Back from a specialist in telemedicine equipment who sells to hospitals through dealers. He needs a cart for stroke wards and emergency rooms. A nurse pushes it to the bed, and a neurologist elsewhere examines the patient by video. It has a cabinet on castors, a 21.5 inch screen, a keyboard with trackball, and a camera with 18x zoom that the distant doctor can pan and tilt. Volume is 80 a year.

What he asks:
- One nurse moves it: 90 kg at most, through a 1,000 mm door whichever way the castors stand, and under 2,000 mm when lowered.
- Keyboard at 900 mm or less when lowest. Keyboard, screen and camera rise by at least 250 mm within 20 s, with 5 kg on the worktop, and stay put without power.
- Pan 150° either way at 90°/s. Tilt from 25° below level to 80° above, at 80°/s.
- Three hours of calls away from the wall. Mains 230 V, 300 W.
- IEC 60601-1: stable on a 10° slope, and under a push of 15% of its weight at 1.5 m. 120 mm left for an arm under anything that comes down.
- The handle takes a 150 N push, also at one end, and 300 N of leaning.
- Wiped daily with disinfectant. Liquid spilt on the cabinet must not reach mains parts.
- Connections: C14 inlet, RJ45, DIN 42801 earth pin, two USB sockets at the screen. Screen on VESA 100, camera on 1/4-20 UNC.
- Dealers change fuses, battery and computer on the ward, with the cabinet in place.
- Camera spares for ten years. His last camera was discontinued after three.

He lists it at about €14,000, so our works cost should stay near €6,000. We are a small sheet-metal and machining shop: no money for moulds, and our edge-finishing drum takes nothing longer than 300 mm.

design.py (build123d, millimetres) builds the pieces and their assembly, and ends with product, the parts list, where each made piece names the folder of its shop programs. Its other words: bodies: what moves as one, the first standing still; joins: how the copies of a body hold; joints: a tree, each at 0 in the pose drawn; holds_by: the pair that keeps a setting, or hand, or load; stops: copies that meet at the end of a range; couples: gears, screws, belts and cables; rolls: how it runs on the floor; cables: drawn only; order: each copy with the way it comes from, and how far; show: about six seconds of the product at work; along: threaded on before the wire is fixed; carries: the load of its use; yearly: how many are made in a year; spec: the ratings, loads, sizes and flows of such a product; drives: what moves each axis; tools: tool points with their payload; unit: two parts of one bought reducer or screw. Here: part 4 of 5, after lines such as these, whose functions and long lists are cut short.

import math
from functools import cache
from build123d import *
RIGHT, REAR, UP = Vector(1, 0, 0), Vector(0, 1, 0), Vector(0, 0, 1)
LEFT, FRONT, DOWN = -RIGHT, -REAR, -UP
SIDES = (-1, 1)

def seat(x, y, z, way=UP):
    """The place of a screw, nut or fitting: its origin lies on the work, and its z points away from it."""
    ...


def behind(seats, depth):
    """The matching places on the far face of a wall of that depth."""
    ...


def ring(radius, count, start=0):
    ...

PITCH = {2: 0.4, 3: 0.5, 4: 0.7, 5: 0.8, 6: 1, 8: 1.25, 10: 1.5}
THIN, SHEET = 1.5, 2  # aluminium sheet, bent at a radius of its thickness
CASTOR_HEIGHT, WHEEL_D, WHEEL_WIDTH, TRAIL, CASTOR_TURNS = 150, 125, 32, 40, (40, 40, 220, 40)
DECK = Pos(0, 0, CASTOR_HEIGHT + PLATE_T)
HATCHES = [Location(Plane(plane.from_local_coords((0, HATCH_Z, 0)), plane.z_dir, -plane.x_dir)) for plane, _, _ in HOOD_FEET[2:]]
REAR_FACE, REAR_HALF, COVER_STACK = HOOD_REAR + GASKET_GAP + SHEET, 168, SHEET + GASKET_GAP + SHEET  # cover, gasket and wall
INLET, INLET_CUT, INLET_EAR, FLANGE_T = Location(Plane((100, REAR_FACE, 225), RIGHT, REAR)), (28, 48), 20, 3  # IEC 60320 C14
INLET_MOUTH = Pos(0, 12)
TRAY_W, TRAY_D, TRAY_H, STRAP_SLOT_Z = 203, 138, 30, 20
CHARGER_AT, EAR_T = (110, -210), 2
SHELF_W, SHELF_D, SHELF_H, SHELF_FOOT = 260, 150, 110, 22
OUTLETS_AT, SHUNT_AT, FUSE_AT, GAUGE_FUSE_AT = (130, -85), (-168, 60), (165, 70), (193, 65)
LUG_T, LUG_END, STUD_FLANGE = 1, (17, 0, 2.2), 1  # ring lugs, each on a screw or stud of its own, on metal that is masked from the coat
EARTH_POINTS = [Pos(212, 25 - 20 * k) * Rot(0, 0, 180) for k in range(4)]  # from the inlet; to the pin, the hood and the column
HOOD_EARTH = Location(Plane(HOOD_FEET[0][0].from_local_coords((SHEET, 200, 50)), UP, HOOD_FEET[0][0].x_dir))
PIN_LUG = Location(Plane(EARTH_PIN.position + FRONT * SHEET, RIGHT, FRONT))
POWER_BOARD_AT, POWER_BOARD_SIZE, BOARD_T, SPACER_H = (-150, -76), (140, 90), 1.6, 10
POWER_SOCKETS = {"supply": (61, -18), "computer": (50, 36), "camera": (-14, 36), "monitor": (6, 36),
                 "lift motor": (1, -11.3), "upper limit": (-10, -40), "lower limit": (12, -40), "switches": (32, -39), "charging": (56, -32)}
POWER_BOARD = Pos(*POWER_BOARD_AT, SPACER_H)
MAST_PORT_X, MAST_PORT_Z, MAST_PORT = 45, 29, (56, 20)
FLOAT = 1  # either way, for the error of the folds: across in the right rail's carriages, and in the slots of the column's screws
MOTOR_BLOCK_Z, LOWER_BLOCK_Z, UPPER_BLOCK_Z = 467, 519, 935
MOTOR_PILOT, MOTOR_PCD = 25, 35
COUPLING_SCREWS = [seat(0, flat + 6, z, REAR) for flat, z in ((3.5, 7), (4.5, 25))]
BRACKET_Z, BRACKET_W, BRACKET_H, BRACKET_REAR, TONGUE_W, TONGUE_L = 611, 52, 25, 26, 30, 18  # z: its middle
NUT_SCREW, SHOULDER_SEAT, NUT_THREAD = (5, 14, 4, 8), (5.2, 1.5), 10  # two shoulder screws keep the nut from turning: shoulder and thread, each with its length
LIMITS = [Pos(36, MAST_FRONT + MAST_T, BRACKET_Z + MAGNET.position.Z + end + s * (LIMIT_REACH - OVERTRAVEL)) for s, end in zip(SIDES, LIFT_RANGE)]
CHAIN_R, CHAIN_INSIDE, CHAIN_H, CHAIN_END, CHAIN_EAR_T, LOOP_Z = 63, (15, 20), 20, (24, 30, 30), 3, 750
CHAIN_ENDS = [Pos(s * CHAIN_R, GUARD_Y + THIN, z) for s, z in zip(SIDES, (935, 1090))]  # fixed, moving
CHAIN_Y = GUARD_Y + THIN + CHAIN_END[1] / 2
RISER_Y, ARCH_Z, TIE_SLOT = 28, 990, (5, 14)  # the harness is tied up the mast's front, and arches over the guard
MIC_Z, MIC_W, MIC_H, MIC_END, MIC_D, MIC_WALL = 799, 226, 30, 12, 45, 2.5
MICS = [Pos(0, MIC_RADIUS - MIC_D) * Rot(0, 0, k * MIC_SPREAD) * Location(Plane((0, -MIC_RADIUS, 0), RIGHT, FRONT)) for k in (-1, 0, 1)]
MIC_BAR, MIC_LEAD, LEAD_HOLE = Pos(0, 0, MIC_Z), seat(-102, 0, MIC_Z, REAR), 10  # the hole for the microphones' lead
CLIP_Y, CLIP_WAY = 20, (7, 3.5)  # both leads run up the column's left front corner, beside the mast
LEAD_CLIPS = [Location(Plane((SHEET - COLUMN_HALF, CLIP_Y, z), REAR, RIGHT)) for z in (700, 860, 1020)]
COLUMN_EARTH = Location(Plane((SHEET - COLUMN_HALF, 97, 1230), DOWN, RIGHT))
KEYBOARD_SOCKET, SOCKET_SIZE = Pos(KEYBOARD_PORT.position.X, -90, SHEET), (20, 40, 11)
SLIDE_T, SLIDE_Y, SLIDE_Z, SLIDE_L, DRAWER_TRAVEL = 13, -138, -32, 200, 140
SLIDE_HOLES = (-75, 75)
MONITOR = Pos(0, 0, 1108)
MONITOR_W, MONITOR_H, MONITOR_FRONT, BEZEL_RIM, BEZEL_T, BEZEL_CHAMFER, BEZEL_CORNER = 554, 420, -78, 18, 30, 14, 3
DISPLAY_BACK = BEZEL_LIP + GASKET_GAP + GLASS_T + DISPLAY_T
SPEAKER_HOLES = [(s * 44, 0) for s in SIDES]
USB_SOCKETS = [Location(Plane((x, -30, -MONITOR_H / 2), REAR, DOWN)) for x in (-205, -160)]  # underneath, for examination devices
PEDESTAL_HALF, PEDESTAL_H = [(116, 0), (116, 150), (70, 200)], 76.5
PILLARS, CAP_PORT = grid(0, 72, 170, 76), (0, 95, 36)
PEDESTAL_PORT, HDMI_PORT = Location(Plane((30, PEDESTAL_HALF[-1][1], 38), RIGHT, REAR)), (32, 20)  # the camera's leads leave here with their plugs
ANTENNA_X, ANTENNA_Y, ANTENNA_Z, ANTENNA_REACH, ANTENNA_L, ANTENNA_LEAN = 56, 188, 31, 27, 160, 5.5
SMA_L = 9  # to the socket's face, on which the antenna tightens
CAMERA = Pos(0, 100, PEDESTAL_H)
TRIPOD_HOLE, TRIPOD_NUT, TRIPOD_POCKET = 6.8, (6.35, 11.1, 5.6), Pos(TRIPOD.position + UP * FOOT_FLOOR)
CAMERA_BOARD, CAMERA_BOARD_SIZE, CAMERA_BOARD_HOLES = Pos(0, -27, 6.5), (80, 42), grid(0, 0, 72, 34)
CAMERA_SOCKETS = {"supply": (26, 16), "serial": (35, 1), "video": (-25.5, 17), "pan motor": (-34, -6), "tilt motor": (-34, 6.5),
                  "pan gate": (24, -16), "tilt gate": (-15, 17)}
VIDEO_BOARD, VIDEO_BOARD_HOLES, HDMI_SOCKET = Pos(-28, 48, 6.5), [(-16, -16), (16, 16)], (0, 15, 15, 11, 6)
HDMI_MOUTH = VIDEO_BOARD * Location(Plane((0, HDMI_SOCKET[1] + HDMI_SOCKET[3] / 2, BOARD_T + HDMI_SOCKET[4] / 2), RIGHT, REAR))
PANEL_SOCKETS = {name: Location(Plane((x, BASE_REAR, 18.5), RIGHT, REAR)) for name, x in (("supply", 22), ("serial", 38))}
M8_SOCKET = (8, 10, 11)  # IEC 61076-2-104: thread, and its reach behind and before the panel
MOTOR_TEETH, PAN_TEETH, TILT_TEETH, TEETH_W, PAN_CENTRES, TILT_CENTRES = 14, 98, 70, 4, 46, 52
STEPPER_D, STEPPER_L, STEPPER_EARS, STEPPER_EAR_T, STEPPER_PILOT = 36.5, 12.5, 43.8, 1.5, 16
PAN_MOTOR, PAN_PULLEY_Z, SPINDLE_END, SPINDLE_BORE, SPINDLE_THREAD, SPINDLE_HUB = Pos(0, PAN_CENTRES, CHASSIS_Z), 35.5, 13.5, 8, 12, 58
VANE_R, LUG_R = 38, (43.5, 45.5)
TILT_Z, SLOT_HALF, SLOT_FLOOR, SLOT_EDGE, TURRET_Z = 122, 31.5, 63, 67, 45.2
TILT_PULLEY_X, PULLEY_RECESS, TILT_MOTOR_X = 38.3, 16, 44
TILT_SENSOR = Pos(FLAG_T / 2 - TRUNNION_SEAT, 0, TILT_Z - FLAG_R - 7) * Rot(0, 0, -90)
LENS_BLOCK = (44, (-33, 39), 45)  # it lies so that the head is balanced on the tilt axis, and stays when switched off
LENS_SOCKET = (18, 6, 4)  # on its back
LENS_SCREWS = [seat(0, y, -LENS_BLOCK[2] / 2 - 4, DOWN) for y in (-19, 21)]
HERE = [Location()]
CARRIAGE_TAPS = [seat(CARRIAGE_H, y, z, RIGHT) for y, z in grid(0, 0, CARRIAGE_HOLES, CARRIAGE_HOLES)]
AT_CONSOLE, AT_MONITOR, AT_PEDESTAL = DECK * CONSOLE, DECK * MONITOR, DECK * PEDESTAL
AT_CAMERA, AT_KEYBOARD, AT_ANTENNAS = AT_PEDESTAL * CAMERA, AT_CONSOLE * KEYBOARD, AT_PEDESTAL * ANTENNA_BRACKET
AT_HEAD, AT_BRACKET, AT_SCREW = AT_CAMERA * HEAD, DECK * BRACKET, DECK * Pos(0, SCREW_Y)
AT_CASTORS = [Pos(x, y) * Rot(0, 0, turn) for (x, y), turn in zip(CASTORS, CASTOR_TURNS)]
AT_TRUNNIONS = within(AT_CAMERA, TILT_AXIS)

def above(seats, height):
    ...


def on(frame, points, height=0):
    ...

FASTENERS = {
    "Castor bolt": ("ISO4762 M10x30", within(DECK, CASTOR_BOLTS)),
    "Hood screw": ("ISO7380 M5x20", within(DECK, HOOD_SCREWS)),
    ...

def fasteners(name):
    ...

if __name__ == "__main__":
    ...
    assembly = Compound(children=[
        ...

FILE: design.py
        *fasteners("Limit nut"),  # Limit nut
        *fasteners("Guard screw"),  # Guard screw
        *fasteners("Chain screw"),  # Chain screw
        *fasteners("Chain nut"),  # Chain nut
        *fasteners("Lead nut screw"),  # Lead nut screw
        *fasteners("Carriage screw"),  # Carriage screw
        *fasteners("Lower cover screw"),  # Lower cover screw
        *fasteners("Upper cover screw"),  # Upper cover screw
        *fasteners("Cover nut"),  # Cover nut
        *fasteners("Strip screw"),  # Strip screw
        *fasteners("Microphone screw"),  # Microphone screw
        *fasteners("Bracket screw"),  # Bracket screw
        *fasteners("Arm screw"),  # Arm screw
        *fasteners("Arm nut"),  # Arm nut
        *fasteners("Beam screw"),  # Beam screw
        *fasteners("Floor screw"),  # Floor screw
        *fasteners("Handle screw"),  # Handle screw
        *fasteners("Housing screw"),  # Housing screw
        *fasteners("Housing nut"),  # Housing nut
        *fasteners("Slide screw"),  # Slide screw
        *fasteners("Drawer screw"),  # Drawer screw
        *fasteners("Pull screw"),  # Pull screw
        *fasteners("Console screw"),  # Console screw
        *fasteners("Console nut"),  # Console nut
        *fasteners("Keyboard stud"),  # Keyboard stud
        *fasteners("Keyboard nut"),  # Keyboard nut
        *fasteners("Clamp screw"),  # Clamp screw
        *fasteners("Bezel screw"),  # Bezel screw
        *fasteners("Bezel insert"),  # Bezel insert
        *fasteners("VESA screw"),  # VESA screw
        *fasteners("VESA nut"),  # VESA nut
        *fasteners("Speaker screw"),  # Speaker screw
        *fasteners("Standoff"),  # Standoff
        *fasteners("USB screw"),  # USB screw
        *fasteners("USB nut"),  # USB nut
        *fasteners("Controller screw"),  # Controller screw
        *fasteners("Pedestal stud"),  # Pedestal stud
        *fasteners("Pillar screw"),  # Pillar screw
        *fasteners("Antenna bracket screw"),  # Antenna bracket screw
        *fasteners("Antenna bracket nut"),  # Antenna bracket nut
        *fasteners("Chassis screw"),  # Chassis screw
        *fasteners("Foot screw"),  # Foot screw
        *fasteners("Front screw"),  # Front screw
        *fasteners("Camera board screw"),  # Camera board screw
        *fasteners("Pan housing screw"),  # Pan housing screw
        *fasteners("Pan motor washer"),  # Pan motor washer
        *fasteners("Pan motor screw"),  # Pan motor screw
        *fasteners("Pan sensor screw"),  # Pan sensor screw
        *fasteners("Spindle nut"),  # Spindle nut
        *fasteners("Spindle screw"),  # Spindle screw
        *fasteners("Turret screw"),  # Turret screw
        *fasteners("Tilt motor washer"),  # Tilt motor washer
        *fasteners("Tilt motor screw"),  # Tilt motor screw
        *fasteners("Tilt sensor screw"),  # Tilt sensor screw
        *fasteners("Trunnion screw"),  # Trunnion screw
        *fasteners("Lens screw"),  # Lens screw
        *fasteners("Head screw"),  # Head screw
    ])


# The product

PAINT, GREY, IVORY, BLACK = "#dcd5ca paint", "#c4c1bb paint", "#efe5d0 paint", "black plastic"
SHEET_ALLOY, BAR_ALLOY = "aluminium 5052-H32", "aluminium 6061-T6"
MADE = {
    (SHEET_ALLOY, PAINT): ["Hood", "Lid", "Lintel", "Hatch", "Panel frame", "Front panel", "Gauge panel", "Rear panel", "Column", "Column cap",
                           "Chain bracket", "Lower cover", "Upper cover", "Console floor", "Console cover", "Drawer housing", "Drawer", "Drawer front", "Pull",
                           "Monitor pan", "Pedestal", "Antenna bracket"],
    (SHEET_ALLOY, GREY): ["Strip"],
    (SHEET_ALLOY, "aluminium"): ["Battery tray", "Shelf", "Splash guard", "Mast", "Mast foot", "Mast brace", "Harness guard", "Display clamp", "Monitor mount"],
    (BAR_ALLOY, PAINT): ["Base plate", "Beam", "Handle block"],
    (BAR_ALLOY, "aluminium"): ["Bearing block", "Motor block", "Nut bracket", "Pan housing", "Pan spindle", "Tilt pulley", "Trunnion"],
    ("mild steel S235", PAINT): ["Left arm", "Right arm", "Handle"],
    ("steel DC01", "zinc steel"): ["Chassis"],
    ("acetal (POM)", BLACK): ["Tilt flag"],
    ("ABS V0", PAINT): ["Bezel"],
    ("PA12", PAINT): ["Microphone bar"],
    ("PA12", IVORY): ["Camera foot", "Camera shell", "Yoke", "Left cover", "Right cover", "Head shell", "Head cap"],
    ("acrylic", BLACK): ["Camera window"],
    ("rubber EPDM", "black rubber"): ["Battery pad"],
    ("rubber EPDM", "grey rubber"): ["Column seal"],
    ("foam", "black foam"): ["Gasket", "Hatch gasket", "Rear gasket"],
    ("FR4", "green plastic"): ["Power board", "Camera board"],
}
COUNTS = {name: len(places) for name, (_, places) in FASTENERS.items()} | {
    name: count for count, names in {
        2: ["Battery cushion", "Mast brace", "Mast grommet", "Rail", "Set screw", "Bearing block", "Lift bearing outer", "Lift bearing inner", "Limit switch", "Beam", "Handle block",
            "Handle plug", "Slide outer", "Slide inner", "Display clamp", "Switch nut", "Speaker", "Antenna socket", "Antenna nut", "Antenna",
            "Hatch", "Hatch gasket", "Carriage", "Floating carriage", "Chain end", "Lead grommet", "Port grommet", "USB socket", "Camera socket nut"],
        3: ["Microphone", "Lead clip"],
        4: ["Board spacer", "Pillar"],
        6: ["Earth lug"]}.items() for name in names}


def every(*names):
    """All copies of these pieces; a name that ends in a number is that one copy."""
    return [copy for name in names for copy in ([name] if name[-1].isdigit() else [f"{name}-{k + 1}" for k in range(COUNTS.get(name, 1))])]


def numbers(vector):
    return [round(v, 3) for v in vector]


def spot(frame, x=0, y=0, z=0):
    return numbers((frame * Pos(x, y, z)).position)


def threads(seats, d, depth, pitch=None, male=False):
    return [{"male": male, "d": d, "pitch": pitch or PITCH[d], "from": spot(place), "to": spot(place, z=-depth)} for place in seats]


def bought(name, finish, grams, tapped=(), **more):
    return {"bought": name, "finish": finish, "grams": grams, **({"threads": list(tapped)} if tapped else {}), **more}


def weld_stud(thread, length, flange=0):
    return {"bought": f"aluminium weld stud M{thread}x{length}, " + ("with flange" if flange else "flangeless"), "finish": "aluminium", "material": SHEET_ALLOY,
            "threads": threads([Pos(0, 0, length)], thread, length - flange, male=True)}


OUTSIDE_SCREWS = ("Castor bolt", "Hatch screw", "USB screw", "Rear screw", "Fan screw", "Socket screw", "Carriage screw", "Lower cover screw",
                  "Upper cover screw", "Arm screw", "Beam screw", "Handle screw", "Console screw", "Slide screw", "Bezel screw", "Speaker screw",
                  "Pillar screw", "Antenna bracket screw", "Front screw")
CASTOR = "swivel castor 125 mm, 80 kg, with total-lock brake and bolt hole M10"
GUIDE = "pair of self-aligning rail guides size 15, 640 long: two fixed carriages on one rail, and on the other two that float 1 mm either way"
GEAR_MOTOR, LEAD_SCREW = "planetary gear motor 12 V 35 W, 225 rpm, 1.5 Nm", "lead screw Tr16x4 with machined ends and bronze flange nut"
KEYBOARD_UNIT, DRAWER_SLIDE = "sealed panel keyboard with 38 mm trackball, USB", "ball slide 27 x 200, travel 140, with hold-in detent of 15 N"
SWITCH, BUTTON_UNIT = "22 mm selector switch, three positions, spring return, 3 A", "22 mm latching push button with green ring light, 3 A"
STEPPER, ZOOM = "flat hybrid stepper motor 36 mm, 0.9 deg, 12 V 0.3 A, 0.04 Nm, with 14 tooth GT2 pulley", "zoom camera block 18x with autofocus, 12 V 3 W"
BOUGHT = {
    "Castor head": bought(CASTOR, "#c9c6c0 plastic", 130, threads([seat(0, 0, CASTOR_HEIGHT)], 10, 18)),
    "Castor fork": bought(CASTOR, "#cfc8bc plastic", 250),
    "Castor pedal": bought(CASTOR, "#77777a plastic", 30),
    "Castor hub": bought(CASTOR, "#5d5a5c plastic", 150),
    "Castor rim": bought(CASTOR, "#c9c6c0 plastic", 70),
    "Castor tyre": bought(CASTOR, "#7d7b79 rubber", 90),
    "Battery gauge": bought("battery monitor for a 52 mm hole, 12 V", "#4a4f54 plastic", 70, threads([Pos(0, 0, -1)], 52, 28, 1.5, True)),
    "Gauge nut": bought("ring nut M52x1.5", BLACK, 8, threads([Pos(0, 0, 8)], 52, 8, 1.5)),
    "Fan": bought("fan 80 x 25, 12 V 1.5 W", BLACK, 80),
    "Fan filter": bought("finger guard with filter mat, 80 mm", BLACK, 15),
    "Mains inlet": bought("IEC 60320 C14 inlet 230 V with two fuses T2.5 A", BLACK, 45),
    "Inlet boot": bought("insulating boot for a fused C14 inlet", "black rubber", 8, material="rubber"),
    "Column lip": bought("ring of soft rubber sheet 1 mm, 280 x 160, its opening cut 1.5 mm inside the column's outline", "grey rubber", 13, material="rubber"),
    "Cord plug": bought("IEC 60320 C13 connector of a coiled mains cord 3 x 1 mm2", BLACK, 35, material="PVC"),
    "Network socket": bought("RJ45 panel socket with network isolator", BLACK, 30),
    "Earth pin": bought("equipotential pin DIN 42801", "nickel", 11, threads([Pos(0, 0, -1)], 6, 14, male=True)),
    "Earth lug": bought("serrated ring lug M5 for an earth lead", "nickel", 1.5),
    "Pin lug": bought("serrated ring lug M6 for an earth lead", "nickel", 2),
    "Earth stud": weld_stud(5, 12, STUD_FLANGE),
    "Battery": bought("sealed deep-cycle lead battery 12 V 35 Ah with terminal boots", "#4b4d50 plastic", 10500),
    "Battery cushion": bought("self-adhesive foam strip 20 x 5, 150 long", "black foam", 1, material="foam"),  # drawn as squeezed
    "Battery strap": bought("webbing strap 25 mm with buckle", "black fabric", 45, material="fabric", flexible=True),
    "Transformer": bought("toroidal medical isolation transformer 230 V 400 VA with inrush limiter, thermal fuse, sheathed leads, dish and rubber pads", "#b9a98a plastic", 4300),
    "Charger": bought("enclosed cart power module 230 V: three-stage charger 7 A (14.6 V, then 13.6 V float), regulated output 12 V 20 A with changeover, "
                      "cut-off at 11 V, fan output, USB status port, input that pauses charging", "aluminium", 1400),
    "Computer": bought("box computer 12 V 45 W, with ignition input, video capture and wireless card", "dark grey paint", 1700),
    "Outlet strip": bought("IEC outlet strip, four ways, 230 V 10 A", BLACK, 220),
    "Shunt": bought("battery monitor shunt 100 A", "brass", 200),
    "Main fuse": bought("covered fuse holder with 25 A bolt-in fuse", BLACK, 50),
    "Gauge fuse": bought("covered fuse holder with 1 A blade fuse", BLACK, 12),
    "Panel stud": weld_stud(4, 8),
    "Keyboard stud": weld_stud(4, 8),
    "Pedestal stud": weld_stud(4, 10),
    "Board spacer": bought("hexagon spacer M3 x 10, male and female", "brass", 2, threads([Pos(0, 0, SPACER_H)], 3, 7) + threads(HERE, 3, 6, male=True)),
    "Rail": bought(GUIDE, "steel", 800),
    "Carriage": bought(GUIDE, "steel", 150, threads(CARRIAGE_TAPS, 4, 7)),
    "Floating carriage": bought(GUIDE, "steel", 140, threads(CARRIAGE_TAPS, 4, 7)),
    "Chain end": bought("energy chain 15 x 20 inside, bend radius 63, 700 long, to be opened along one side, with two end brackets", BLACK, 130),
    "Lift motor": bought(GEAR_MOTOR, "steel", 630, threads(on(Location(), ring(MOTOR_PCD / 2, 4, 45)), 4, 10)),
    "Lift motor shaft": bought(GEAR_MOTOR, "steel", 18),
    "Coupling": bought("jaw coupling 24 x 32, bores 8 and 10, 5 Nm", "aluminium", 30, threads(above(COUPLING_SCREWS, 1.5), 4, 7)),
    "Set screw": {"bought": "ISO4026 M4x6"},
    "Lift bearing outer": {"bought": "BEARING 6200"},
    "Lift bearing inner": {"bought": "BEARING 6200"},
    "Lead screw": bought(LEAD_SCREW, "steel", 490),
    "Lead nut": bought(LEAD_SCREW, "bronze", 260),
    "Lead nut screw": bought("socket shoulder screw 5 x 14, M4", "steel", 4.5, threads([Pos(0, 0, -NUT_SCREW[1])], *NUT_SCREW[2:], male=True)),
    "Magnet": {"bought": "MAGNET 6x3"},
    "Limit switch": bought("reed limit switch, normally closed, opening at 2 mT, 30 V 0.5 A", BLACK, 10),
    "Lead grommet": bought("rubber grommet for a 10 mm hole", "black rubber", 0.5, material="rubber"),
    "Port grommet": bought("oval rubber grommet for a slot 28 x 16", "black rubber", 1.3, material="rubber"),
    "Pedestal grommet": bought("oval rubber grommet for a slot 32 x 20", "black rubber", 1.5, material="rubber"),
    "Lead clip": bought("self-adhesive cable clip 16 x 16", "white plastic", 0.7),
    "Trunnion grommet": bought("slit oval rubber sleeve for a slot 11 x 5.5", "black rubber", 0.3, material="rubber"),
    "Spindle grommet": bought("slit rubber sleeve for an 8 mm hole, cut to length", "black rubber", 0.7, material="rubber"),
    "Mast grommet": bought("oval rubber grommet for a slot 56 x 20", "black rubber", 3, material="rubber"),
    "Antenna grommet": bought("oval rubber grommet for a slot 28 x 9", "black rubber", 1, material="rubber"),
    "Cap grommet": bought("rubber grommet for a 36 mm hole", "black rubber", 2, material="rubber"),
    "Monitor grommet": bought("rubber grommet for a 40 mm hole", "black rubber", 4, material="rubber"),
    "Microphone": bought("electret microphone module with foam windscreen", BLACK, 3),
    "Handle plug": bought("ribbed plug for tube 22 x 2", "light grey plastic", 3, material="LDPE"),
    "Slide outer": bought(DRAWER_SLIDE, "zinc steel", 110, threads([seat(SLIDE_T, y, 0, RIGHT) for y in SLIDE_HOLES], 4, 5)),
    "Slide inner": bought(DRAWER_SLIDE, "zinc steel", 70, threads([seat(0, y, 0, LEFT) for y in SLIDE_HOLES], 4, 6)),
    "Keyboard": bought(KEYBOARD_UNIT, "#e0d8ce plastic", 520),
    "Keys": bought(KEYBOARD_UNIT, "#b7b1aa plastic", 230),
    "Keyboard lamps": bought(KEYBOARD_UNIT, BLACK, 1),
    "Trackball ring": bought(KEYBOARD_UNIT, BLACK, 45),
    "Trackball": bought(KEYBOARD_UNIT, BLACK, 45),
    "Keyboard socket": bought("USB A socket of an extension lead, in a self-adhesive holder", BLACK, 10),
    "USB socket": bought("USB 3 panel socket, D size, 5 V 0.9 A", BLACK, 22),
    "Glass": bought("toughened cover glass 496 x 292 x 2, bonded to the display", "clear", 720, material="glass"),
    "Display": bought("LCD panel 21.5 inch, 1920 x 1080, 12 V 18 W", "#b3d4f5 plastic", 1750),
    "Lift switch": bought(SWITCH, BLACK, 35, threads([Pos(0, 0, -1)], 22, 15, 1.5, True)),
    "Lift switch lever": bought(SWITCH, BLACK, 6),
    "Power button": bought(BUTTON_UNIT, "#6f8a68 paint", 35, threads([Pos(0, 0, -1)], 22, 15, 1.5, True)),
    "Button light": bought(BUTTON_UNIT, "#35e0a0 plastic", 1),
    "Switch nut": bought("ring nut M22x1.5", BLACK, 3, threads([Pos(0, 0, 6)], 22, 6, 1.5)),
    "Speaker": bought("boxed loudspeaker 4 ohm 5 W", BLACK, 90, threads(behind(on(Location(), SPEAKER_HOLES), 0), 3, 8)),
    "Display controller": bought("display controller with audio amplifier, echo canceller and USB hub, 12 V 6 W, wide input", "green plastic", 110),
    "Pillar": bought("hexagon spacer M4, 75 long, tapped at both ends", "aluminium", 8, threads([seat(0, 0, 0, DOWN), seat(0, 0, PEDESTAL_H - THIN)], 4, 12)),
    "Antenna socket": bought("reverse SMA bulkhead socket with coaxial lead", "brass", 4, threads([Pos(0, 0, SMA_L)], 6.35, 10, 0.706, True)),
    "Antenna nut": bought("nut 1/4-36", "brass", 0.5, threads([Pos(0, 0, 2)], 6.35, 2, 0.706)),
    "Antenna": bought("dipole antenna 2.4 and 5 GHz, reverse SMA", BLACK, 18, threads([Pos(0, 0, SMA_L)], 6.35, 6, 0.706)),
    "Tripod screw": bought("button head screw 1/4-20 x 3/8", "steel", 4, threads(HERE, 6.35, 9.5, 1.27, True)),
    "Tripod nut": bought("nut 1/4-20", "zinc steel", 3.2, threads([Pos(0, 0, TRIPOD_NUT[2])], 6.35, TRIPOD_NUT[2], 1.27)),
    "Video board": bought("HDMI interface board for a zoom block, 12 V 1.5 W, wide input", "green plastic", 12),
    "Camera socket": bought("M8 panel socket, three poles, 3 A, with pigtail", "nickel", 7, threads([Pos(0, 0, -1)], 8, M8_SOCKET[1] - 1, 0.5, True)),
    "Serial socket": bought("M8 panel socket, four poles, 3 A, with pigtail", "nickel", 7, threads([Pos(0, 0, -1)], 8, M8_SOCKET[1] - 1, 0.5, True)),
    "Camera socket nut": bought("nut M8x0.5", "nickel", 0.8, threads([Pos(0, 0, 2.5)], 8, 2.5, 0.5)),
    "Stop pin": {"bought": "ISO2338 3x8"},
    "Joint bearing outer": {"bought": "BEARING 6802"},
    "Joint bearing inner": {"bought": "BEARING 6802"},
    "Stepper": bought(STEPPER, "steel", 50),
    "Stepper shaft": bought(STEPPER, "steel", 1.8),
    "Motor pulley": bought(STEPPER, "aluminium", 1),
    "Home sensor": bought("slotted light gate 5 V", BLACK, 1.5),
    "Pan belt": bought("toothed belt GT2, 220 x 3", "#c9a14a rubber", 1, material="rubber"),
    "Tilt belt": bought("toothed belt GT2, 194 x 3", "#c9a14a rubber", 1, material="rubber"),
    "Lens block": bought(ZOOM, BLACK, 215, threads(above(LENS_SCREWS, -4), 2, 5)),
    "Front lens": bought(ZOOM, "#1c1420 plastic", 4),
}


def put(names, way=UP, travel=60):
    """One step; the names are parted by commas, and @ marks a group."""
    return {"put": [copy for name in names.split(", ") for copy in ([name] if name[0] == "@" else every(name))], "from": numbers(way), "travel": travel}


def fit(name, which=None, travel=None):
    """Steps that drive these fasteners along their axes, one for each direction. Standoffs come from the sheet's far face."""
    size, places = FASTENERS[name]
    steps = {}
    for k, place in enumerate(places):
        if which is None or k + 1 in which:
            steps.setdefault(tuple(numbers(Plane(place).z_dir * (-1 if size.startswith("STANDOFF") else 1))), []).append(f"{name}-{k + 1}")
    length = float(size.partition("x")[2] or 0)
    return [{"put": names, "from": list(way), "travel": travel or length + 12} for way, names in steps.items()]


def group(name, *steps):
    return {"group": name, "steps": [step for item in steps for step in (item if isinstance(item, list) else [item])]}


def joined(names, to, how):
    return [[copy, to, how] for copy in every(*names.split(", "))]


def hinge(name, on_body, at, axis, span=None, **more):
    return {"name": name, "type": "hinge", "on": on_body, "moves": name, "at": spot(at), "axis": numbers(axis),
            **({"range": list(span)} if span else {}), **more}


def bearing(name, k):
    return f"{name} bearing outer-{k}, {name} bearing inner-{k}"


CASTOR_PIECES = ("head", "fork", "pedal", "hub", "rim", "tyre")
WHEELS = list(enumerate(AT_CASTORS, 1))

# The column is put on with the floating carriages pushed in; their wipers keep all four at the heights of their screws. These screws are
# tightened last, when the bracket's screws have drawn the column onto the nut bracket, so that the lead screw takes no side load
# The camera's leads are threaded with their small plugs through trunnion and spindle, and the slit sleeves are pushed in after them
# For service, computer, charger and the battery's two fuses are reached by the right hatch, and the power board with its
# fuses and the transformer by the left one; battery and fan behind the rear panel; lift motor, limit switches and chain behind the column's covers
ORDER = group(
    "cart",
    put("Base plate"),
    [put(", ".join(f"Castor {piece}-{k}" for piece in CASTOR_PIECES), DOWN) for k, _ in WHEELS], fit("Castor bolt"),
    group("lower bearing", put("Bearing block-1"), put(bearing("Lift", 1))),
    group("upper bearing", put("Bearing block-2"), put(bearing("Lift", 2), DOWN)),
    group("gear motor", put("Motor block"), put("Lift motor, Lift motor shaft", DOWN), fit("Lift motor screw"), put("Coupling"), put("Set screw-1", REAR)),
    group("lift drive", put("Lead screw, Lead nut"), put("Nut bracket", UP, 350), fit("Lead nut screw"), put("Magnet", RIGHT),
          put("@lower bearing", DOWN), put("@upper bearing"), put("@gear motor", DOWN), put("Set screw-2", REAR)),
    group("mast", put("Mast foot"), put("Mast"), put("Mast brace", REAR), fit("Rail nut"), fit("Limit nut"), put("Mast grommet", FRONT),
          put("Rail-1, Carriage-1, Carriage-2", LEFT), put("Rail-2, Floating carriage", RIGHT), fit("Rail screw"),
          put("Limit switch", REAR, 120), fit("Limit screw"), put("@lift drive", REAR, 150), fit("Block screw"),
          group("guard", put("Harness guard"), fit("Chain nut", [1, 2])), put("@guard", REAR), fit("Guard screw"), put("Chain end-1", REAR), fit("Chain screw", [1, 2])),
    put("@mast"), fit("Mast bolt"),
    put("Transformer", UP, 100), fit("Transformer bolt"),
    put("Charger, Outlet strip, Shunt, Main fuse, Gauge fuse"), fit("Unit screw", range(1, 13)), put("Splash guard"), fit("Unit screw", [13, 14]), put("Earth lug-1, Earth lug-2, Earth lug-3, Earth lug-4"), fit("Earth screw"),
    group("shelf", put("Shelf"), fit("Shelf nut"), put("Computer"), fit("Computer screw")), put("@shelf", UP, 120), fit("Shelf screw"),
    put("Board spacer"), put("Power board"), fit("Power board screw"),
    put("Battery tray"), fit("Tray screw"), put("Battery pad, Battery cushion"),
    group("gauge panel", put("Gauge panel"), fit("Panel stud", range(1, 5)), put("Battery gauge", FRONT), put("Gauge nut", REAR)),
    group("front panel", put("Front panel"), fit("Panel stud", range(5, 9))),
    group("hood", put("Hood"), fit("Hatch nut"), put("Panel frame", REAR), put("Lintel", REAR), put("Lid"), fit("Earth stud", [1]), fit("Hood nut"),
          fit("Rear nut"), put("Column seal"), put("Column lip"), put("Rear gasket", REAR), [put(f"Hatch gasket-{k + 1}", Plane(hatch).z_dir) for k, hatch in enumerate(HATCHES)],
          put("Earth lug-5", Plane(HOOD_EARTH).z_dir), fit("Earth nut", [1], 60), put("@gauge panel", FRONT), put("@front panel", FRONT), fit("Panel nut")),
    put("@hood", UP, 1100), fit("Hood screw"),
    group("rear panel", put("Rear panel"), fit("Socket nut"), put("Mains inlet, Network socket, Earth pin, Fan filter", REAR), fit("Socket screw"),
          fit("Network nut", travel=35), put("Inlet boot, Pin lug", FRONT), fit("Pin nut"), put("Fan", FRONT), fit("Fan screw"), fit("Fan nut")),
    group("microphone bar", put("Microphone bar"), [put(f"Microphone-{k + 1}", -Plane(mic).z_dir) for k, mic in enumerate(MICS)]),
    group("chain bracket", put("Chain bracket"), fit("Chain nut", [3, 4])),
    group("column", put("Column"), put("@chain bracket", UP, 240), put("Column cap"), fit("Earth stud", [2]), fit("Cover nut"), fit("Arm nut"), fit("VESA nut"),
          put("Earth lug-6, Lead clip", RIGHT), fit("Earth nut", [2]), put("Lead grommet-1, Port grommet-1", FRONT), put("Cap grommet"),
          put("Strip", FRONT), fit("Strip screw"), put("@microphone bar", FRONT), fit("Microphone screw"), put("Lower cover", REAR), fit("Lower cover screw", [2, 4])),
    put("@column", UP, 1050) | {"aside": {carriage: numbers(LEFT * FLOAT) for carriage in every("Floating carriage")}},
    fit("Carriage screw"), fit("Lower cover screw", [1, 3]), put("Chain end-2", REAR), fit("Chain screw", [3, 4]),
    put("Left arm", LEFT), put("Right arm", RIGHT), fit("Arm screw"), put("Beam-1", LEFT), put("Beam-2", RIGHT), fit("Beam screw"),
    group("console floor", put("Console floor"), fit("Console nut"), put("Port grommet-2", REAR), put("Keyboard socket")),
    put("@console floor", FRONT, 260),
    {"put": every("Bracket screw"), "path": [[0, -32, 0], [0, 0, 60]]}, fit("Floor screw"),
    group("drawer housing", put("Drawer housing"), fit("Housing nut")),
    group("drawer", put("Drawer"), put("Drawer front", FRONT), put("Pull", FRONT), fit("Pull screw"), put("Slide outer-1, Slide inner-1", LEFT),
          put("Slide outer-2, Slide inner-2", RIGHT),
          fit("Drawer screw"), put("@drawer housing", UP, 80), fit("Slide screw")),
    put("@drawer", DOWN, 80), fit("Housing screw"),
    group("handle", put("Handle"), put("Handle block", REAR, 90), put("Handle plug", REAR)), put("@handle", DOWN), fit("Handle screw"),
    group("console cover", put("Console cover"), fit("Keyboard stud"), put("Keyboard, Keys, Keyboard lamps, Trackball ring, Trackball", DOWN),
          fit("Keyboard nut")),
    put("@console cover"), fit("Console screw"),
    group("monitor pan", put("Monitor pan"), fit("Standoff"), put("USB socket", DOWN), fit("USB screw"), fit("USB nut", travel=35),
          put("Display controller, Speaker", FRONT), fit("Controller screw"), fit("Speaker screw")),
    put("@monitor pan", FRONT), put("Monitor mount", FRONT), fit("VESA screw"), put("Monitor grommet", FRONT),
    group("bezel", put("Bezel"), fit("Bezel insert"), put("Gasket", REAR), put("Glass", REAR), put("Display", REAR), put("Display clamp", REAR),
          fit("Clamp screw"),
          put("Lift switch, Lift switch lever", FRONT), put("Power button, Button light", FRONT), put("Switch nut", REAR)),
    put("@bezel", FRONT), fit("Bezel screw"),
    group("head", put("Head shell"), put("Lens block, Front lens", REAR, 100), fit("Lens screw"), put("Head cap", REAR), fit("Head screw")),
    group("tilt pulley", put("Tilt pulley"), put("Stop pin", RIGHT, 20)),

    group("turret", put("Yoke"), put(bearing("Joint", 3), LEFT), put(bearing("Joint", 4), RIGHT), put("@head", UP, 80),
          put("Trunnion", LEFT), put("Trunnion grommet", LEFT), put("Tilt flag", LEFT), put("@tilt pulley", RIGHT), fit("Trunnion screw"),
          {"put": ["Home sensor-2"], "path": [[0, 0, -10], [-40, 0, 0]]}, fit("Tilt sensor screw"),
          put("Stepper-2, Stepper shaft-2, Motor pulley-2", RIGHT), {"put": every("Tilt belt"), "in_place": "wound"}, fit("Tilt motor washer"), fit("Tilt motor screw"),
          put("Left cover", LEFT, 80), put("Right cover", RIGHT, 80), fit("Turret screw")),
    group("pan bearings", put("Pan housing"), put(bearing("Joint", 1)), put(bearing("Joint", 2))),
    group("camera shell", put("Camera shell"), put("Camera window", FRONT)),
    group("camera foot", put("Camera foot"), put("Tripod nut"), put("Camera board, Video board"), fit("Camera board screw"),
          put("Camera socket, Serial socket", REAR), put("Camera socket nut", FRONT, 15)),
    group("camera", put("Chassis"), put("Lead grommet-2"), put("@pan bearings", DOWN), fit("Pan housing screw"), put("Pan spindle"), fit("Spindle nut", travel=30),
          put("Stepper-1, Stepper shaft-1, Motor pulley-1", DOWN), {"put": every("Pan belt"), "in_place": "wound"}, fit("Pan motor washer"), fit("Pan motor screw"),
          put("Home sensor-1"), fit("Pan sensor screw"), put("@camera shell"), fit("Chassis screw"), put("@turret"), fit("Spindle screw", travel=50),
          put("Spindle grommet", DOWN), put("@camera foot", DOWN), fit("Foot screw", travel=45), fit("Front screw")),
    group("antennas", put("Antenna bracket"), put("Antenna socket-1", RIGHT, 25), put("Antenna socket-2", LEFT, 25), put("Antenna nut-1", LEFT),
          put("Antenna nut-2", RIGHT)),
    group("pedestal", put("Pedestal"), fit("Pedestal stud"), fit("Antenna bracket nut"), put("Pillar", DOWN), put("@antennas"),
          fit("Antenna bracket screw"), put("Antenna grommet"), put("Pedestal grommet", REAR), put("@camera"), put("Tripod screw", DOWN)),
    put("@pedestal"), fit("Pillar screw"), put("Antenna-1", LEFT), put("Antenna-2", RIGHT),
    put("Upper cover", REAR), fit("Upper cover screw"),
    {"put": every("Battery"), "path": [[0, 0, TRAY_H], [0, 200, 0]]}, {"put": every("Battery strap"), "in_place": "threaded"},
    put("@rear panel", REAR), fit("Rear screw"), [put(f"Hatch-{k + 1}", Plane(hatch).z_dir) for k, hatch in enumerate(HATCHES)], fit("Hatch screw"),
    put("Cord plug", REAR),
)["steps"]


def threaded(d, finish, points):
    return {"d": d, "finish": finish, "through": [[body, numbers(point), numbers(way)] for body, point, way in points]}


def rounded(d, *runs):
    """Points and directions along the corners of runs (body, frame, corners). A bend has a good three diameters, or a corner's fourth number, as its radius."""
    corners = [(body, (frame * Pos(x, y, z)).position, *(radius or [3.2 * d])) for body, frame, run in runs for x, y, z, *radius in run]
    ways = [(b[1] - a[1]).normalized() for a, b in zip(corners, corners[1:])]
    points = [(*corners[0][:2], ways[0])]
    for (body, corner, radius), before, after in zip(corners[1:], ways, ways[1:]):
        reach = radius * math.tan(math.radians(before.get_angle(after)) / 2)
        points += [(body, corner - before * reach, before), (body, corner + after * reach, after)] if reach > 0.2 else [(body, corner, before)]
    return points + [(*corners[-1][:2], ways[-1])]


def cable(d, *runs, finish="black rubber"):
    return threaded(d, finish, rounded(d, *runs))


def in_cabinet(*corners):
    return "base", DECK, corners


def in_column(*corners):
    return "column", DECK, corners


def in_monitor(*corners):
    return "column", AT_MONITOR, corners


def in_camera(*corners, body="column"):
    return body, AT_CAMERA, corners


def chain_loop(u=0, v=0):
    """The U of the energy chain, or of a lane so far inward and rearward of its middle."""
    radius, y = CHAIN_R - u, CHAIN_Y + v
    return in_cabinet((-radius, y, LOOP_Z - radius, radius - 1)), in_column((radius, y, LOOP_Z - radius, radius - 1))


def riser(port, lane, *start):
    """Through a port of the mast, up its front on the left, over the guard, and through the chain into the column's top."""
    u, v = LANES[lane]
    x, y = u - CHAIN_R, RISER_Y - v
    return (in_cabinet(*start, (port, y + 14, MAST_PORT_Z), (port, y + 14, 90), (x, y, 240), (x, y, ARCH_Z + v), (x, CHAIN_Y + v, ARCH_Z + v)),
            *chain_loop(u, v), in_column((-x, CHAIN_Y + v, CHAIN_ENDS[1].position.Z + 65)))


def upward(board, socket, height):
    """From a socket on a board, straight up to that height."""
    x, y, z = (board * Pos(*socket, BOARD_T)).position
    return (x, y, z), (x, y, height)


def power_socket(name, height):
    return upward(POWER_BOARD, POWER_SOCKETS[name], height)


def camera_socket(name, height, x=0, y=0):
    return upward(CAMERA_BOARD * Pos(x, y), CAMERA_SOCKETS[name], height)


def from_lug(lug, flange=0):
    return [tuple((lug * Pos(*LUG_END) * Pos(x, 0, flange)).position) for x in (0, 11)]


def from_board(name, port):
    return *power_socket(name, 75), (port, -70, 75), (port, -70, MAST_PORT_Z)


def at_charger(x, height):
    """Down onto a terminal, so far from the charger's middle."""
    return [(CHARGER_AT[0] + x, CHARGER_AT[1] + 64, z) for z in (height, 26)]


def at_computer(x, reach=25):
    """Into a socket, so far from the computer's middle."""
    return [(CHARGER_AT[0] + x, CHARGER_AT[1] + 73 + y, SHELF_H + 23) for y in (reach, 0)]


def from_computer(x, port):
    return *at_computer(x)[::-1], (port, -48, 90), (port, -48, MAST_PORT_Z)


def to_controller(x, z, socket):
    return in_monitor((x, 40, z), (x, -38, z), (-60, -38, z), (-100, -23, socket), (-126, -23, socket))


def to_camera(x, z, mouth):
    """Through the cap, out at the pedestal's port, and round into a socket's mouth on the camera's back."""
    port, end = PEDESTAL_PORT.position + Vector(x, 0, z), (CAMERA * mouth).position
    return "column", AT_PEDESTAL, ((x, CAP_PORT[1] - 6, -50), (x, CAP_PORT[1] - 6, port.Z), (port.X, port.Y - 30, port.Z), (port.X, port.Y + 32, port.Z),
                                   (end.X, port.Y + 32, end.Z), tuple(end))


def down_the_side(side, *end):
    """From the hub through the monitor's port, over the mast's top, and down through the clips."""
    x, port_z, corner = -7 + 4 * side, MONITOR.position.Z - 9, LEAD_CLIPS[0] * Pos(side * CLIP_WAY[0] / 4, 0, 1.5 + CLIP_WAY[1] / 2)
    lane = tuple(corner.position)[:2]
    return cable(3, in_monitor((-126, -21, 62 + x / 2), (-100, -21, 62 + x / 2), (-55, -26, -9), (x, -26, -9)),
                 in_column((x, lane[1], port_z), (*lane, port_z), (*lane, end[0][2] + 40), *end))


def coiled(body, frame, lane, level, radii, end):
    """Out of a joint's bore and round it in a flat spiral, from the lane's angle to the end's. It winds and unwinds as the joint turns."""
    side, hand = frame * Rot(0, 0, lane), math.copysign(1, end - lane)
    start = lane + 35 * hand
    steps = round(abs(end - start) / 90)
    points = [(body, (side * Pos(LANE_R, 0, level - 5)).position, Plane(side).z_dir), (body, (side * Pos(LANE_R + 5, 0, level)).position, Plane(side).x_dir)]
    for k in range(steps + 1):
        turn = frame * Rot(0, 0, start + (end - start) * k / steps)
        points.append((body, (turn * Pos(radii[0] + (radii[1] - radii[0]) * k / steps, 0, level)).position, Plane(turn).y_dir * hand))
    return points


def through_pan(k, start, side, *end):
    """Up the spindle in its lane, two turns round under the yoke's floor, and out at that side."""
    (x, y), level = ring(LANE_R, 5, -126)[k], 53.5 + 1.6 * k
    return (rounded(1.5, in_camera(*start, (x, y, 4.6), (x, y, SPINDLE_END + 3))) + coiled("pan", AT_CAMERA, 72 * k - 126, level, PAN_COIL, 765 - 90 * side)
            + rounded(1.5, in_camera((side * 21, -side * 6, level), *end, body="pan")))


def lens_lead(k, side):
    """From the video board through both joints and their coils, and along the groove in the head to the lens block's back."""
    level, groove, back = 46.1 + 0.8 * side, -LENS_BLOCK[0] / 2 - 3.1 - 0.9 * side, LENS_BLOCK[1][1] + 3.4 + 0.9 * side
    x = VIDEO_BOARD.position.X + 2 * side
    points = through_pan(k, ((x, 29, 10.5), (x, 16, 10.5), (-20, 3 - side, 4.6)), -1, (-27, 2 * side, 57), (-level - 4, 2 * side, 57),
                         (-level - 4, -TILT_COIL[1], 88), (-level, -TILT_COIL[1], 108), (-level, -TILT_COIL[1], TILT_Z - 5))
    points += [(body, point, -way) for body, point, way in coiled("pan", AT_TRUNNIONS[0], 90 * side, level, TILT_COIL, -450)[::-1]]
    return points + rounded(1.5, ("tilt", AT_HEAD, ((-SLOT_HALF - 3, side * LANE_R, 0), (groove, side * LANE_R, 0), (groove, back, 0), (-LENS_SOCKET[0] / 2, back, 0))))


def mains_cord():
    """Straight from the inlet to the floor, then coiled, four points to a turn; it runs on to the wall socket."""
    d, coil, pitch = 6.5, 11, 36
    connector = DECK * INLET * INLET_MOUTH
    line = Spline([(x, y, coil + d / 2) for x, y in ((445, 390), (495, 190), (568, -2), (706, -142), (935, -310))])
    points = rounded(d, ("base", connector, ((0, 0, 50), (0, 0, 95))), ("base", Location(), ((220, 420, 60), (405, 440, 16))))
    steps = 4 * round(line.length / pitch)
    for k in range(steps):
        along, turn = line % (k / steps), k * math.pi / 2
        out = UP.cross(along) * math.cos(turn) + UP * math.sin(turn)
        points.append(("base", line @ (k / steps) + out * coil, (along * pitch + along.cross(out) * 2 * math.pi * coil).normalized()))
    return threaded(d, "black rubber", points)


RED, EARTH, GREY_LEAD = "red rubber", "#9fc530 rubber", "grey rubber"
PAIRS = list(zip(SIDES, (RED, "blue rubber")))  # two bundles of wires: the phases of a stepper, or supply and signals
LANES = {"monitor": (-4, -6.5), "picture": (-4, 0), "switches": (-4, 6), "USB": (1.5, -7), "camera picture": (1.5, -2.5), "camera": (1.5, 1.5),
         "serial": (1.5, 5.5), "earth": (5.5, -4), "left antenna": (5.5, 0), "right antenna": (5.5, 4)}  # across the energy chain
LANE_R, PAN_COIL, TILT_COIL = 2, (13.5, 19.5), (13.5, 16)  # radii: of the leads in a joint's bore, and of each slack coil, inside and outside

# Rails
#   230 V, 1.5 A   inlet with two T2.5 A fuses > isolation transformer > outlet strip > charger; earth to base plate, hood, column and equipotential pin
#   battery        11 to 14.6 V; through the 25 A fuse and the gauge's shunt to the charger only, 4 mm2. In a call the cart takes 80 W, or 7.1 A
#                  from the battery: 3.7 h. From the main fuse's battery side, a 1 A fuse and a red lead feed the gauge and let it read the voltage
#   12 V, 20 A     the charger's regulated output, on mains or battery > power board, by an XT60 plug (30 A) and 2.5 mm2; 14.6 A at most
#   12 V switched  that rail behind the main relay (16 A), which the green button holds; off, it cuts monitor, camera and all three drives. 10.6 A at most
#   5 V            regulator on the camera board, 0.1 A
# Loads
#   lift motor     2.5 A to raise the loaded console, 1.4 A to lower it, 4.5 A at its rating; a transistor holds it to 6.5 A upward and 2 A downward, at the
#                  start and when blocked too. Two 16 A relays reverse it, and are the second way to stop it; 7.5 A fuse, coded 12 A plug, lead of 2 x 1 mm2
#   lift switch and the two limit switches feed the relays' coils and that transistor's driver, 35 mA; switch lead of 5 x 0.25 mm2, shared with the button
#   computer       4 A, 7.5 A fuse ahead of the main relay. The button works its ignition input: it shuts down in order, and then sleeps. The charger's
#                  USB lead warns it, and shuts it down before the battery is cut off
#   charging       the power board pauses it, by a lead of its own, while a relay of the lift is on: 206 W from the mains at the lift's limit, not 326
#   fan            0.12 A from the charger's fan output, which is on while it charges or delivers, whether the cart is switched on or not
#   monitor        2.5 A, 5 A fuse; its controller feeds the panel, the speakers, the microphones, the keyboard and two USB sockets
#   camera         1.6 A at most, 2 A fuse; on the camera board one TB6612 for each stepper (0.3 A a phase, chopped to half at rest: 2 W a motor),
#                  inputs for both light gates, and the supply of the video board, which feeds the lens block; commands come by a serial lead,
#                  whose M8 plug has four poles, so that it can't be swapped with the supply's, of three.
#                  Through its joints run loose bundles of fine wire and micro-coax, with JST SH plugs (5 x 3) and the block's flat one
CABLES = [
    mains_cord(),
    cable(7, in_cabinet((100, REAR_FACE - 30, 225), (100, 215, 225), (141, 180, 205), (141, 180, 8), (141, -42, 8), (-35, -42, 8), (-35, -100, 10),
                        (-56, -129, 25), (-75, -151.4, 25))),
    cable(7, in_cabinet((-85, -144.4, 50), (-68, -115, 50), (0, -85, 22), (40, -85, 22))),
    cable(7, in_cabinet((150, -85, 43), (150, -85, 66), *at_charger(40, 66))),
    cable(3, in_cabinet((108, REAR_FACE - 30, 240), (108, 225, 240), (152, 188, 215), (152, 188, 45), (184, 125, 45), (184, 25, 45),
                        *from_lug(EARTH_POINTS[0])[::-1]), finish=EARTH),
    cable(3, in_cabinet(*from_lug(EARTH_POINTS[1]), (184, 5, 60), (195, 140, 60), (168, 228, 60), (168, 228, 290), *from_lug(PIN_LUG)[::-1]), finish=EARTH),
    cable(3, in_cabinet(*from_lug(EARTH_POINTS[2]), (184, -15, 30), (260, -75, 30), (260, -120, 240), *from_lug(HOOD_EARTH, STUD_FLANGE)[::-1]), finish=EARTH),
    cable(3, *riser(-69, "earth", *from_lug(EARTH_POINTS[3]), (165, -35, 16), (-69, -35, 16), (-69, -5, MAST_PORT_Z)),
          in_column((-100, 97, 1180), *from_lug(COLUMN_EARTH, STUD_FLANGE)[::-1]), finish=EARTH),
    cable(6, in_cabinet((75, 162, 179), (75, 162, 205), (162, 145, 205), (162, 145, 14), (162, 100, 14)), finish=RED),
    cable(6, in_cabinet((168, 40, 14), (168, -20, 14), (168, -20, 85), *at_charger(65, 85)), finish=RED),
    cable(6, in_cabinet((-75, 162, 179), (-75, 162, 205), (-168, 155, 205), (-168, 90, 100), (-168, 90, 36))),
    cable(6, in_cabinet((-168, 30, 36), (-168, 30, 100), (-140, -45, 100), (20, -110, 98), *at_charger(-60, 75))),
    cable(7, in_cabinet(*at_charger(-45, 62)[::-1], (-10, -118, 62), *power_socket("supply", 62)[::-1])),
    cable(3, in_cabinet(*power_socket("charging", 72), (-10, -128, 72), *at_charger(-72, 72)), finish=GREY_LEAD),
    # The gauge: its fused plus to the shunt's board, and from there supply and signals
    cable(2.5, in_cabinet((174, 100, 14), (174, 116, 14), (GAUGE_FUSE_AT[0], 116, 14), (GAUGE_FUSE_AT[0], 85, 14)), finish=RED),
    cable(2.5, in_cabinet((GAUGE_FUSE_AT[0], 45, 12), (GAUGE_FUSE_AT[0], -26, 12), (160, -27, 2), (-138, -27, 2), (-138, 60, 10), (-148, 60, 10)), finish=RED),
    cable(4, in_cabinet((-65.5, -299, 274), (-65.5, -270, 274), (-255, -250, 110), (-255, -130, 30), (-225, -10, 12), (-210, 60, 12), (-188, 60, 12)),
          finish=GREY_LEAD),
    # Fan, network, the computer's supply and the charger's status; lift motor and limit switches
    cable(3, in_cabinet((-40, 267, 255), (-70, 267, 255), (-75, 235, 255), (-160, 160, 235), (-160, -60, 200), (80, -115, 95), *at_charger(-30, 70))),
    cable(5.5, in_cabinet((-100, REAR_FACE - 28, 225), (-100, 215, 225), (-150, 160, 225), (-150, -60, 190), *at_computer(-70, 42)), finish=GREY_LEAD),
    cable(5, in_cabinet(*power_socket("computer", 133), *at_computer(-82))),
    cable(4, in_cabinet(*at_charger(20, 70)[::-1], (185, -105, 90), *at_computer(75, 32)), finish=GREY_LEAD),
    cable(5, in_cabinet(*from_board("lift motor", -30), (-30, 46, MAST_PORT_Z), (-30, 46, 200), (0, 46, 300), (0, 46, MOTOR_BLOCK_Z - 112))),
    *(cable(3, in_cabinet(*from_board(name, x), (x, y, MAST_PORT_Z), (x, y, 50), (58, y, 100), (58, y, limit.position.Z),
                          (43, y, limit.position.Z)), finish=GREY_LEAD)
      for name, x, y, limit in zip(("lower limit", "upper limit"), (-38, -42), (26, 23), LIMITS)),
    cable(CHAIN_H, in_cabinet((-CHAIN_R, CHAIN_Y, CHAIN_ENDS[0].position.Z - CHAIN_END[2] / 2)), *chain_loop(),
          in_column((CHAIN_R, CHAIN_Y, CHAIN_ENDS[1].position.Z - CHAIN_END[2] / 2)), finish=BLACK),
    # To the monitor: supply, switches, USB
    cable(6, *riser(-48, "monitor", *from_board("monitor", -48)), to_controller(-4, 2, 20)),
    cable(5, *riser(-56, "switches", *from_board("switches", -56)),
          in_monitor((-4, 40, 10), (-4, -52, 10), (-4, -52, -120), (0, -50, -135), (0, -50, -156)), finish=GREY_LEAD),
    cable(6, *riser(24, "picture", *from_computer(-50, 24)), to_controller(5, -3, 30)),
    cable(4.5, *riser(32, "USB", *from_computer(-30, 32)), to_controller(5, 6, 40)),
    cable(3.5, in_monitor((10, -55, -166), (204, -55, -166)), finish=GREY_LEAD),
    cable(3, in_monitor((-200, -19.6, 40), (-200, -40, 40), (-120, -42, 100), (-120, MONITOR_FRONT + DISPLAY_BACK, 100)), finish=GREY_LEAD),
    cable(3, in_monitor((-215, -21, -2), (-215, -21, -88))),
    cable(3, in_monitor((-200, -21, -2), (-200, -21, -70), (170, -21, -70), (170, -21, -88))),
    *(cable(4, ("column", AT_MONITOR * socket, ((0, 0, -28), (0, 0, -40), (-12, 0, -68))), in_monitor((x, -42, -55), (x, -21, -20), (x, -21, -2)))
      for socket, x in zip(USB_SOCKETS, (-180, -165))),
    # To the keyboard, by a socket in the console, and to the microphones
    down_the_side(1, (-100, 5, BRACKET_Z + 10), (-100, -25, BRACKET_Z + 10), (-94, -55, BRACKET_Z - 5), (-94, -70, BRACKET_Z - 5)),
    cable(3, ("column", AT_CONSOLE * KEYBOARD_SOCKET, ((0, -SOCKET_SIZE[1] / 2, 6), (0, -45, 6), (0, -45, 27)))),
    down_the_side(-1, (-102, 9, MIC_Z), (-102, -4, MIC_Z), (-96, -11.5, MIC_Z)),
    *(cable(1.5, ("column", DECK * MIC_BAR * MICS[1], ((s * 9.5, k, -8.2), (s * 20, k, -8.2))),
            ("column", DECK * MIC_BAR * mic, ((-s * 25, k, -8.2), (-s * 9.5, k, -8.2))), finish=colour)
      for s, mic in zip(SIDES, MICS[::2]) for k, colour in PAIRS),
    # To the pedestal: the camera's supply, and both antennas
    cable(3.5, *riser(-63, "camera", *from_board("camera", -63)), to_camera(0, 0, PANEL_SOCKETS["supply"] * Pos(0, 0, M8_SOCKET[2]))),
    cable(3.5, *riser(40, "serial", *from_computer(-10, 40)), to_camera(7, 0, PANEL_SOCKETS["serial"] * Pos(0, 0, M8_SOCKET[2])), finish=GREY_LEAD),
    cable(3.6, *riser(47, "camera picture", *from_computer(10, 47)), to_camera(-7, 0, HDMI_MOUTH)),
    *(cable(2.8, *riser(port, lane, *from_computer(x, port)),
            ("column", AT_PEDESTAL, ((s * 5, 101, -50), (s * 5, 101, 12), (s * 12, 122, 12), (s * 5, ANTENNA_Y - 2, 12))),
            ("column", AT_ANTENNAS, ((s * 5, -2, ANTENNA_Z), (s * 25, 0, ANTENNA_Z), (s * (ANTENNA_X - 12), 0, ANTENNA_Z))))
      for s, lane, x, port in zip(SIDES, ("left antenna", "right antenna"), (-60, 50), (-22, 54))),
    # In the camera: the sockets' pigtails, video board, pan motor and light gate; then through the spindle to tilt motor, light gate and lens block
    *(cable(3, ("column", AT_CAMERA * socket, ((0, 0, -M8_SOCKET[1]), (0, 0, -15))), in_camera(*camera_socket(name, socket.position.Z)[::-1]))
      for name, socket in PANEL_SOCKETS.items()),
    *(cable(1.6, in_camera(*camera_socket("video", 20, x=2 * s), *upward(VIDEO_BOARD, (-15 + 2 * s, -4), 20)[::-1]), finish=colour) for s, colour in PAIRS),
    *(cable(1.5, in_camera(*camera_socket("pan motor", 24 - s, y=2 * s), (-40, PAN_CENTRES, 24 - s), (-STEPPER_D / 2, PAN_CENTRES, 24 - s)),
            finish=colour) for s, colour in PAIRS),
    cable(1.6, in_camera(*camera_socket("pan gate", 37), (12, -VANE_R + 1, 37), (3, -VANE_R + 1, 37)), finish=GREY_LEAD),  # under the vane's sweep
    *(threaded(1.5, colour, through_pan(k, (*camera_socket("tilt motor", 19 - s, y=s), (18, -19, 19 - s), (18, 4 + s, 19 - s), (18, 4 + s, 4.6)), 1,
                                        (27, s, 54.5), (36, s, 54.5), (TILT_MOTOR_X, s, 55))) for k, (s, colour) in enumerate(PAIRS)),
    threaded(1.5, GREY_LEAD, through_pan(2, (*camera_socket("tilt gate", 18), (-16, 1, 18), (-16, 1, 4.6)), -1,
                                         (-27, 0, 55), (-40, 0, 55), (-40, 0, TILT_SENSOR.position.Z))),
    *(threaded(1.5, colour, lens_lead(k, s)) for k, (s, colour) in enumerate(PAIRS, 3)),
]

product = {
    "name": "Telemedicine cart with pan-tilt camera",
    "yearly": 80,
    "pieces": {name: {"folder": name.lower().replace(" ", "_"), "material": material, "finish": finish}
               for (material, finish), names in MADE.items() for name in names}
    | {name: {"bought": size} for name, (size, _) in FASTENERS.items()} | BOUGHT
    | {name: {"bought": FASTENERS[name][0], "finish": "stainless steel"} for name in OUTSIDE_SCREWS},
    "bodies": {
        "base": every("Base plate"),
        **{f"swivel {k}": [f"Castor fork-{k}"] for k, _ in WHEELS},
        **{f"wheel {k}": [f"Castor {piece}-{k}" for piece in CASTOR_PIECES[3:]] for k, _ in WHEELS},
        **{f"brake {k}": [f"Castor pedal-{k}"] for k, _ in WHEELS},
        "lead screw": every("Lead screw", "Lift bearing inner", "Coupling", "Set screw", "Lift motor shaft"),
        "column": every(
            "Column", "Column cap", "Lower cover", "Upper cover", "Strip", "Carriage", "Floating carriage", "Lead nut", "Nut bracket", "Magnet", "Lead grommet",
            "Port grommet", "Lead clip", "Chain bracket", "Chain end-2", "Chain screw-3", "Chain screw-4", "Chain nut-3", "Chain nut-4",
            "Cap grommet", "Monitor grommet", "Lead nut screw", "Carriage screw", "Lower cover screw", "Upper cover screw", "Cover nut", "Strip screw",
            "Earth stud-2", "Earth lug-6", "Earth nut-2",
            "Bracket screw", "Microphone bar", "Microphone", "Microphone screw",
            "Left arm", "Right arm", "Beam", "Handle block", "Handle", "Handle plug", "Console floor", "Console cover", "Drawer housing", "Slide outer",
            "Keyboard", "Keys", "Keyboard lamps", "Trackball ring", "Trackball", "Arm screw", "Arm nut", "Beam screw", "Floor screw", "Handle screw",
            "Housing screw", "Housing nut", "Slide screw", "Console screw", "Console nut", "Keyboard stud", "Keyboard nut", "Keyboard socket",
            "Monitor pan", "Monitor mount", "Bezel", "Gasket", "Glass", "Display", "Display clamp", "Lift switch", "Power button", "Button light",
            "Switch nut", "Speaker", "Display controller", "Clamp screw", "Bezel screw", "Bezel insert", "VESA screw", "VESA nut", "Speaker screw",
            "Standoff", "Controller screw", "USB socket", "USB screw", "USB nut", "Camera socket", "Serial socket", "Camera socket nut", "Pedestal grommet",
            "Pedestal", "Pillar", "Antenna bracket", "Antenna grommet", "Antenna socket", "Antenna nut", "Antenna", "Pedestal stud", "Pillar screw",
            "Antenna bracket screw", "Antenna bracket nut", "Tripod screw", "Tripod nut", "Camera foot", "Camera shell", "Camera window", "Camera board",
            "Video board", "Chassis", "Pan housing", "Joint bearing outer-1", "Joint bearing outer-2", "Stepper-1", "Home sensor-1", "Pan belt",
            "Chassis screw", "Foot screw", "Front screw", "Camera board screw", "Pan housing screw", "Pan motor washer", "Pan motor screw", "Pan sensor screw"),
        "drawer": every("Drawer", "Drawer front", "Pull", "Slide inner", "Drawer screw", "Pull screw"),
        "lift switch": every("Lift switch lever"),
        "pan rotor": every("Stepper shaft-1", "Motor pulley-1"),
        "pan": every("Pan spindle", "Spindle grommet", "Joint bearing inner-1", "Joint bearing inner-2", "Spindle nut", "Spindle screw", "Yoke", "Left cover",
                     "Right cover", "Turret screw", "Joint bearing outer-3", "Joint bearing outer-4", "Stepper-2", "Tilt motor screw",
                     "Tilt motor washer", "Tilt belt", "Home sensor-2", "Tilt sensor screw"),
        "tilt rotor": every("Stepper shaft-2", "Motor pulley-2"),
        "tilt": every("Head shell", "Head cap", "Lens block", "Front lens", "Lens screw", "Head screw", "Trunnion", "Tilt flag", "Tilt pulley",
                      "Stop pin", "Trunnion grommet", "Trunnion screw", "Joint bearing inner-3", "Joint bearing inner-4"),
    },
    "joins": [
        # TIG stitches, dressed flush outside; the lintel is welded tight; the panel frame, the chain bracket and the drawer front are spot welded
        *joined("Lid, Lintel, Panel frame", "Hood-1", "weld"), *joined("Lintel", "Lid-1", "weld"), *joined("Mast foot, Mast brace", "Mast-1", "weld"),
        *joined("Column cap, Chain bracket", "Column-1", "weld"), *joined("Drawer front", "Drawer-1", "weld"),
        *([nut, "Hood-1" if k < 6 else "Lintel-1", "press"] for k, nut in enumerate(every("Rear nut"))),
        *([nut, "Harness guard-1" if k < 2 else "Chain bracket-1", "press"] for k, nut in enumerate(every("Chain nut"))),
        *joined("Hood nut, Hatch nut", "Hood-1", "press"), *joined("Socket nut", "Rear panel-1", "press"), *joined("Shelf nut", "Shelf-1", "press"),
        *joined("Rail nut, Limit nut", "Mast-1", "press"),
        # Studs are welded to the back of the sheet before it is coated, and don't show from outside
        *([stud, "Gauge panel-1" if k < 4 else "Front panel-1", "weld"] for k, stud in enumerate(every("Panel stud"))),
        *joined("Keyboard stud", "Console cover-1", "weld"), *joined("Pedestal stud", "Pedestal-1", "weld"),
        ["Earth stud-1", "Hood-1", "weld"], ["Earth stud-2", "Column-1", "weld"],
        *joined("Cover nut, Arm nut, VESA nut", "Column-1", "press"), *joined("Housing nut", "Drawer housing-1", "press"),
        *joined("Console nut", "Console floor-1", "press"),
        *joined("Standoff", "Monitor pan-1", "press"), *joined("Stop pin", "Tilt pulley-1", "press"), *joined("Inlet boot", "Mains inlet-1", "press"),
        *joined("Bezel insert", "Bezel-1", "press"),  # knurled, and melted in
        *joined("Antenna bracket nut", "Pedestal-1", "press"), *joined("Tripod nut", "Camera foot-1", "glue"), *joined("Handle plug", "Handle-1", "press"),
        *joined("Cord plug", "Mains inlet-1", "press"),  # held by its contacts, and pulled out by hand
        *joined("Trunnion grommet", "Trunnion-1", "press"), *joined("Spindle grommet", "Pan spindle-1", "press"),
        *joined("Keys, Keyboard lamps, Trackball ring", "Keyboard-1", "glue"), *joined("Front lens", "Lens block-1", "glue"),  # they come fitted in their units
        *joined("Battery strap", "Battery tray-1", "tie"),  # through the tray's slots, and buckled
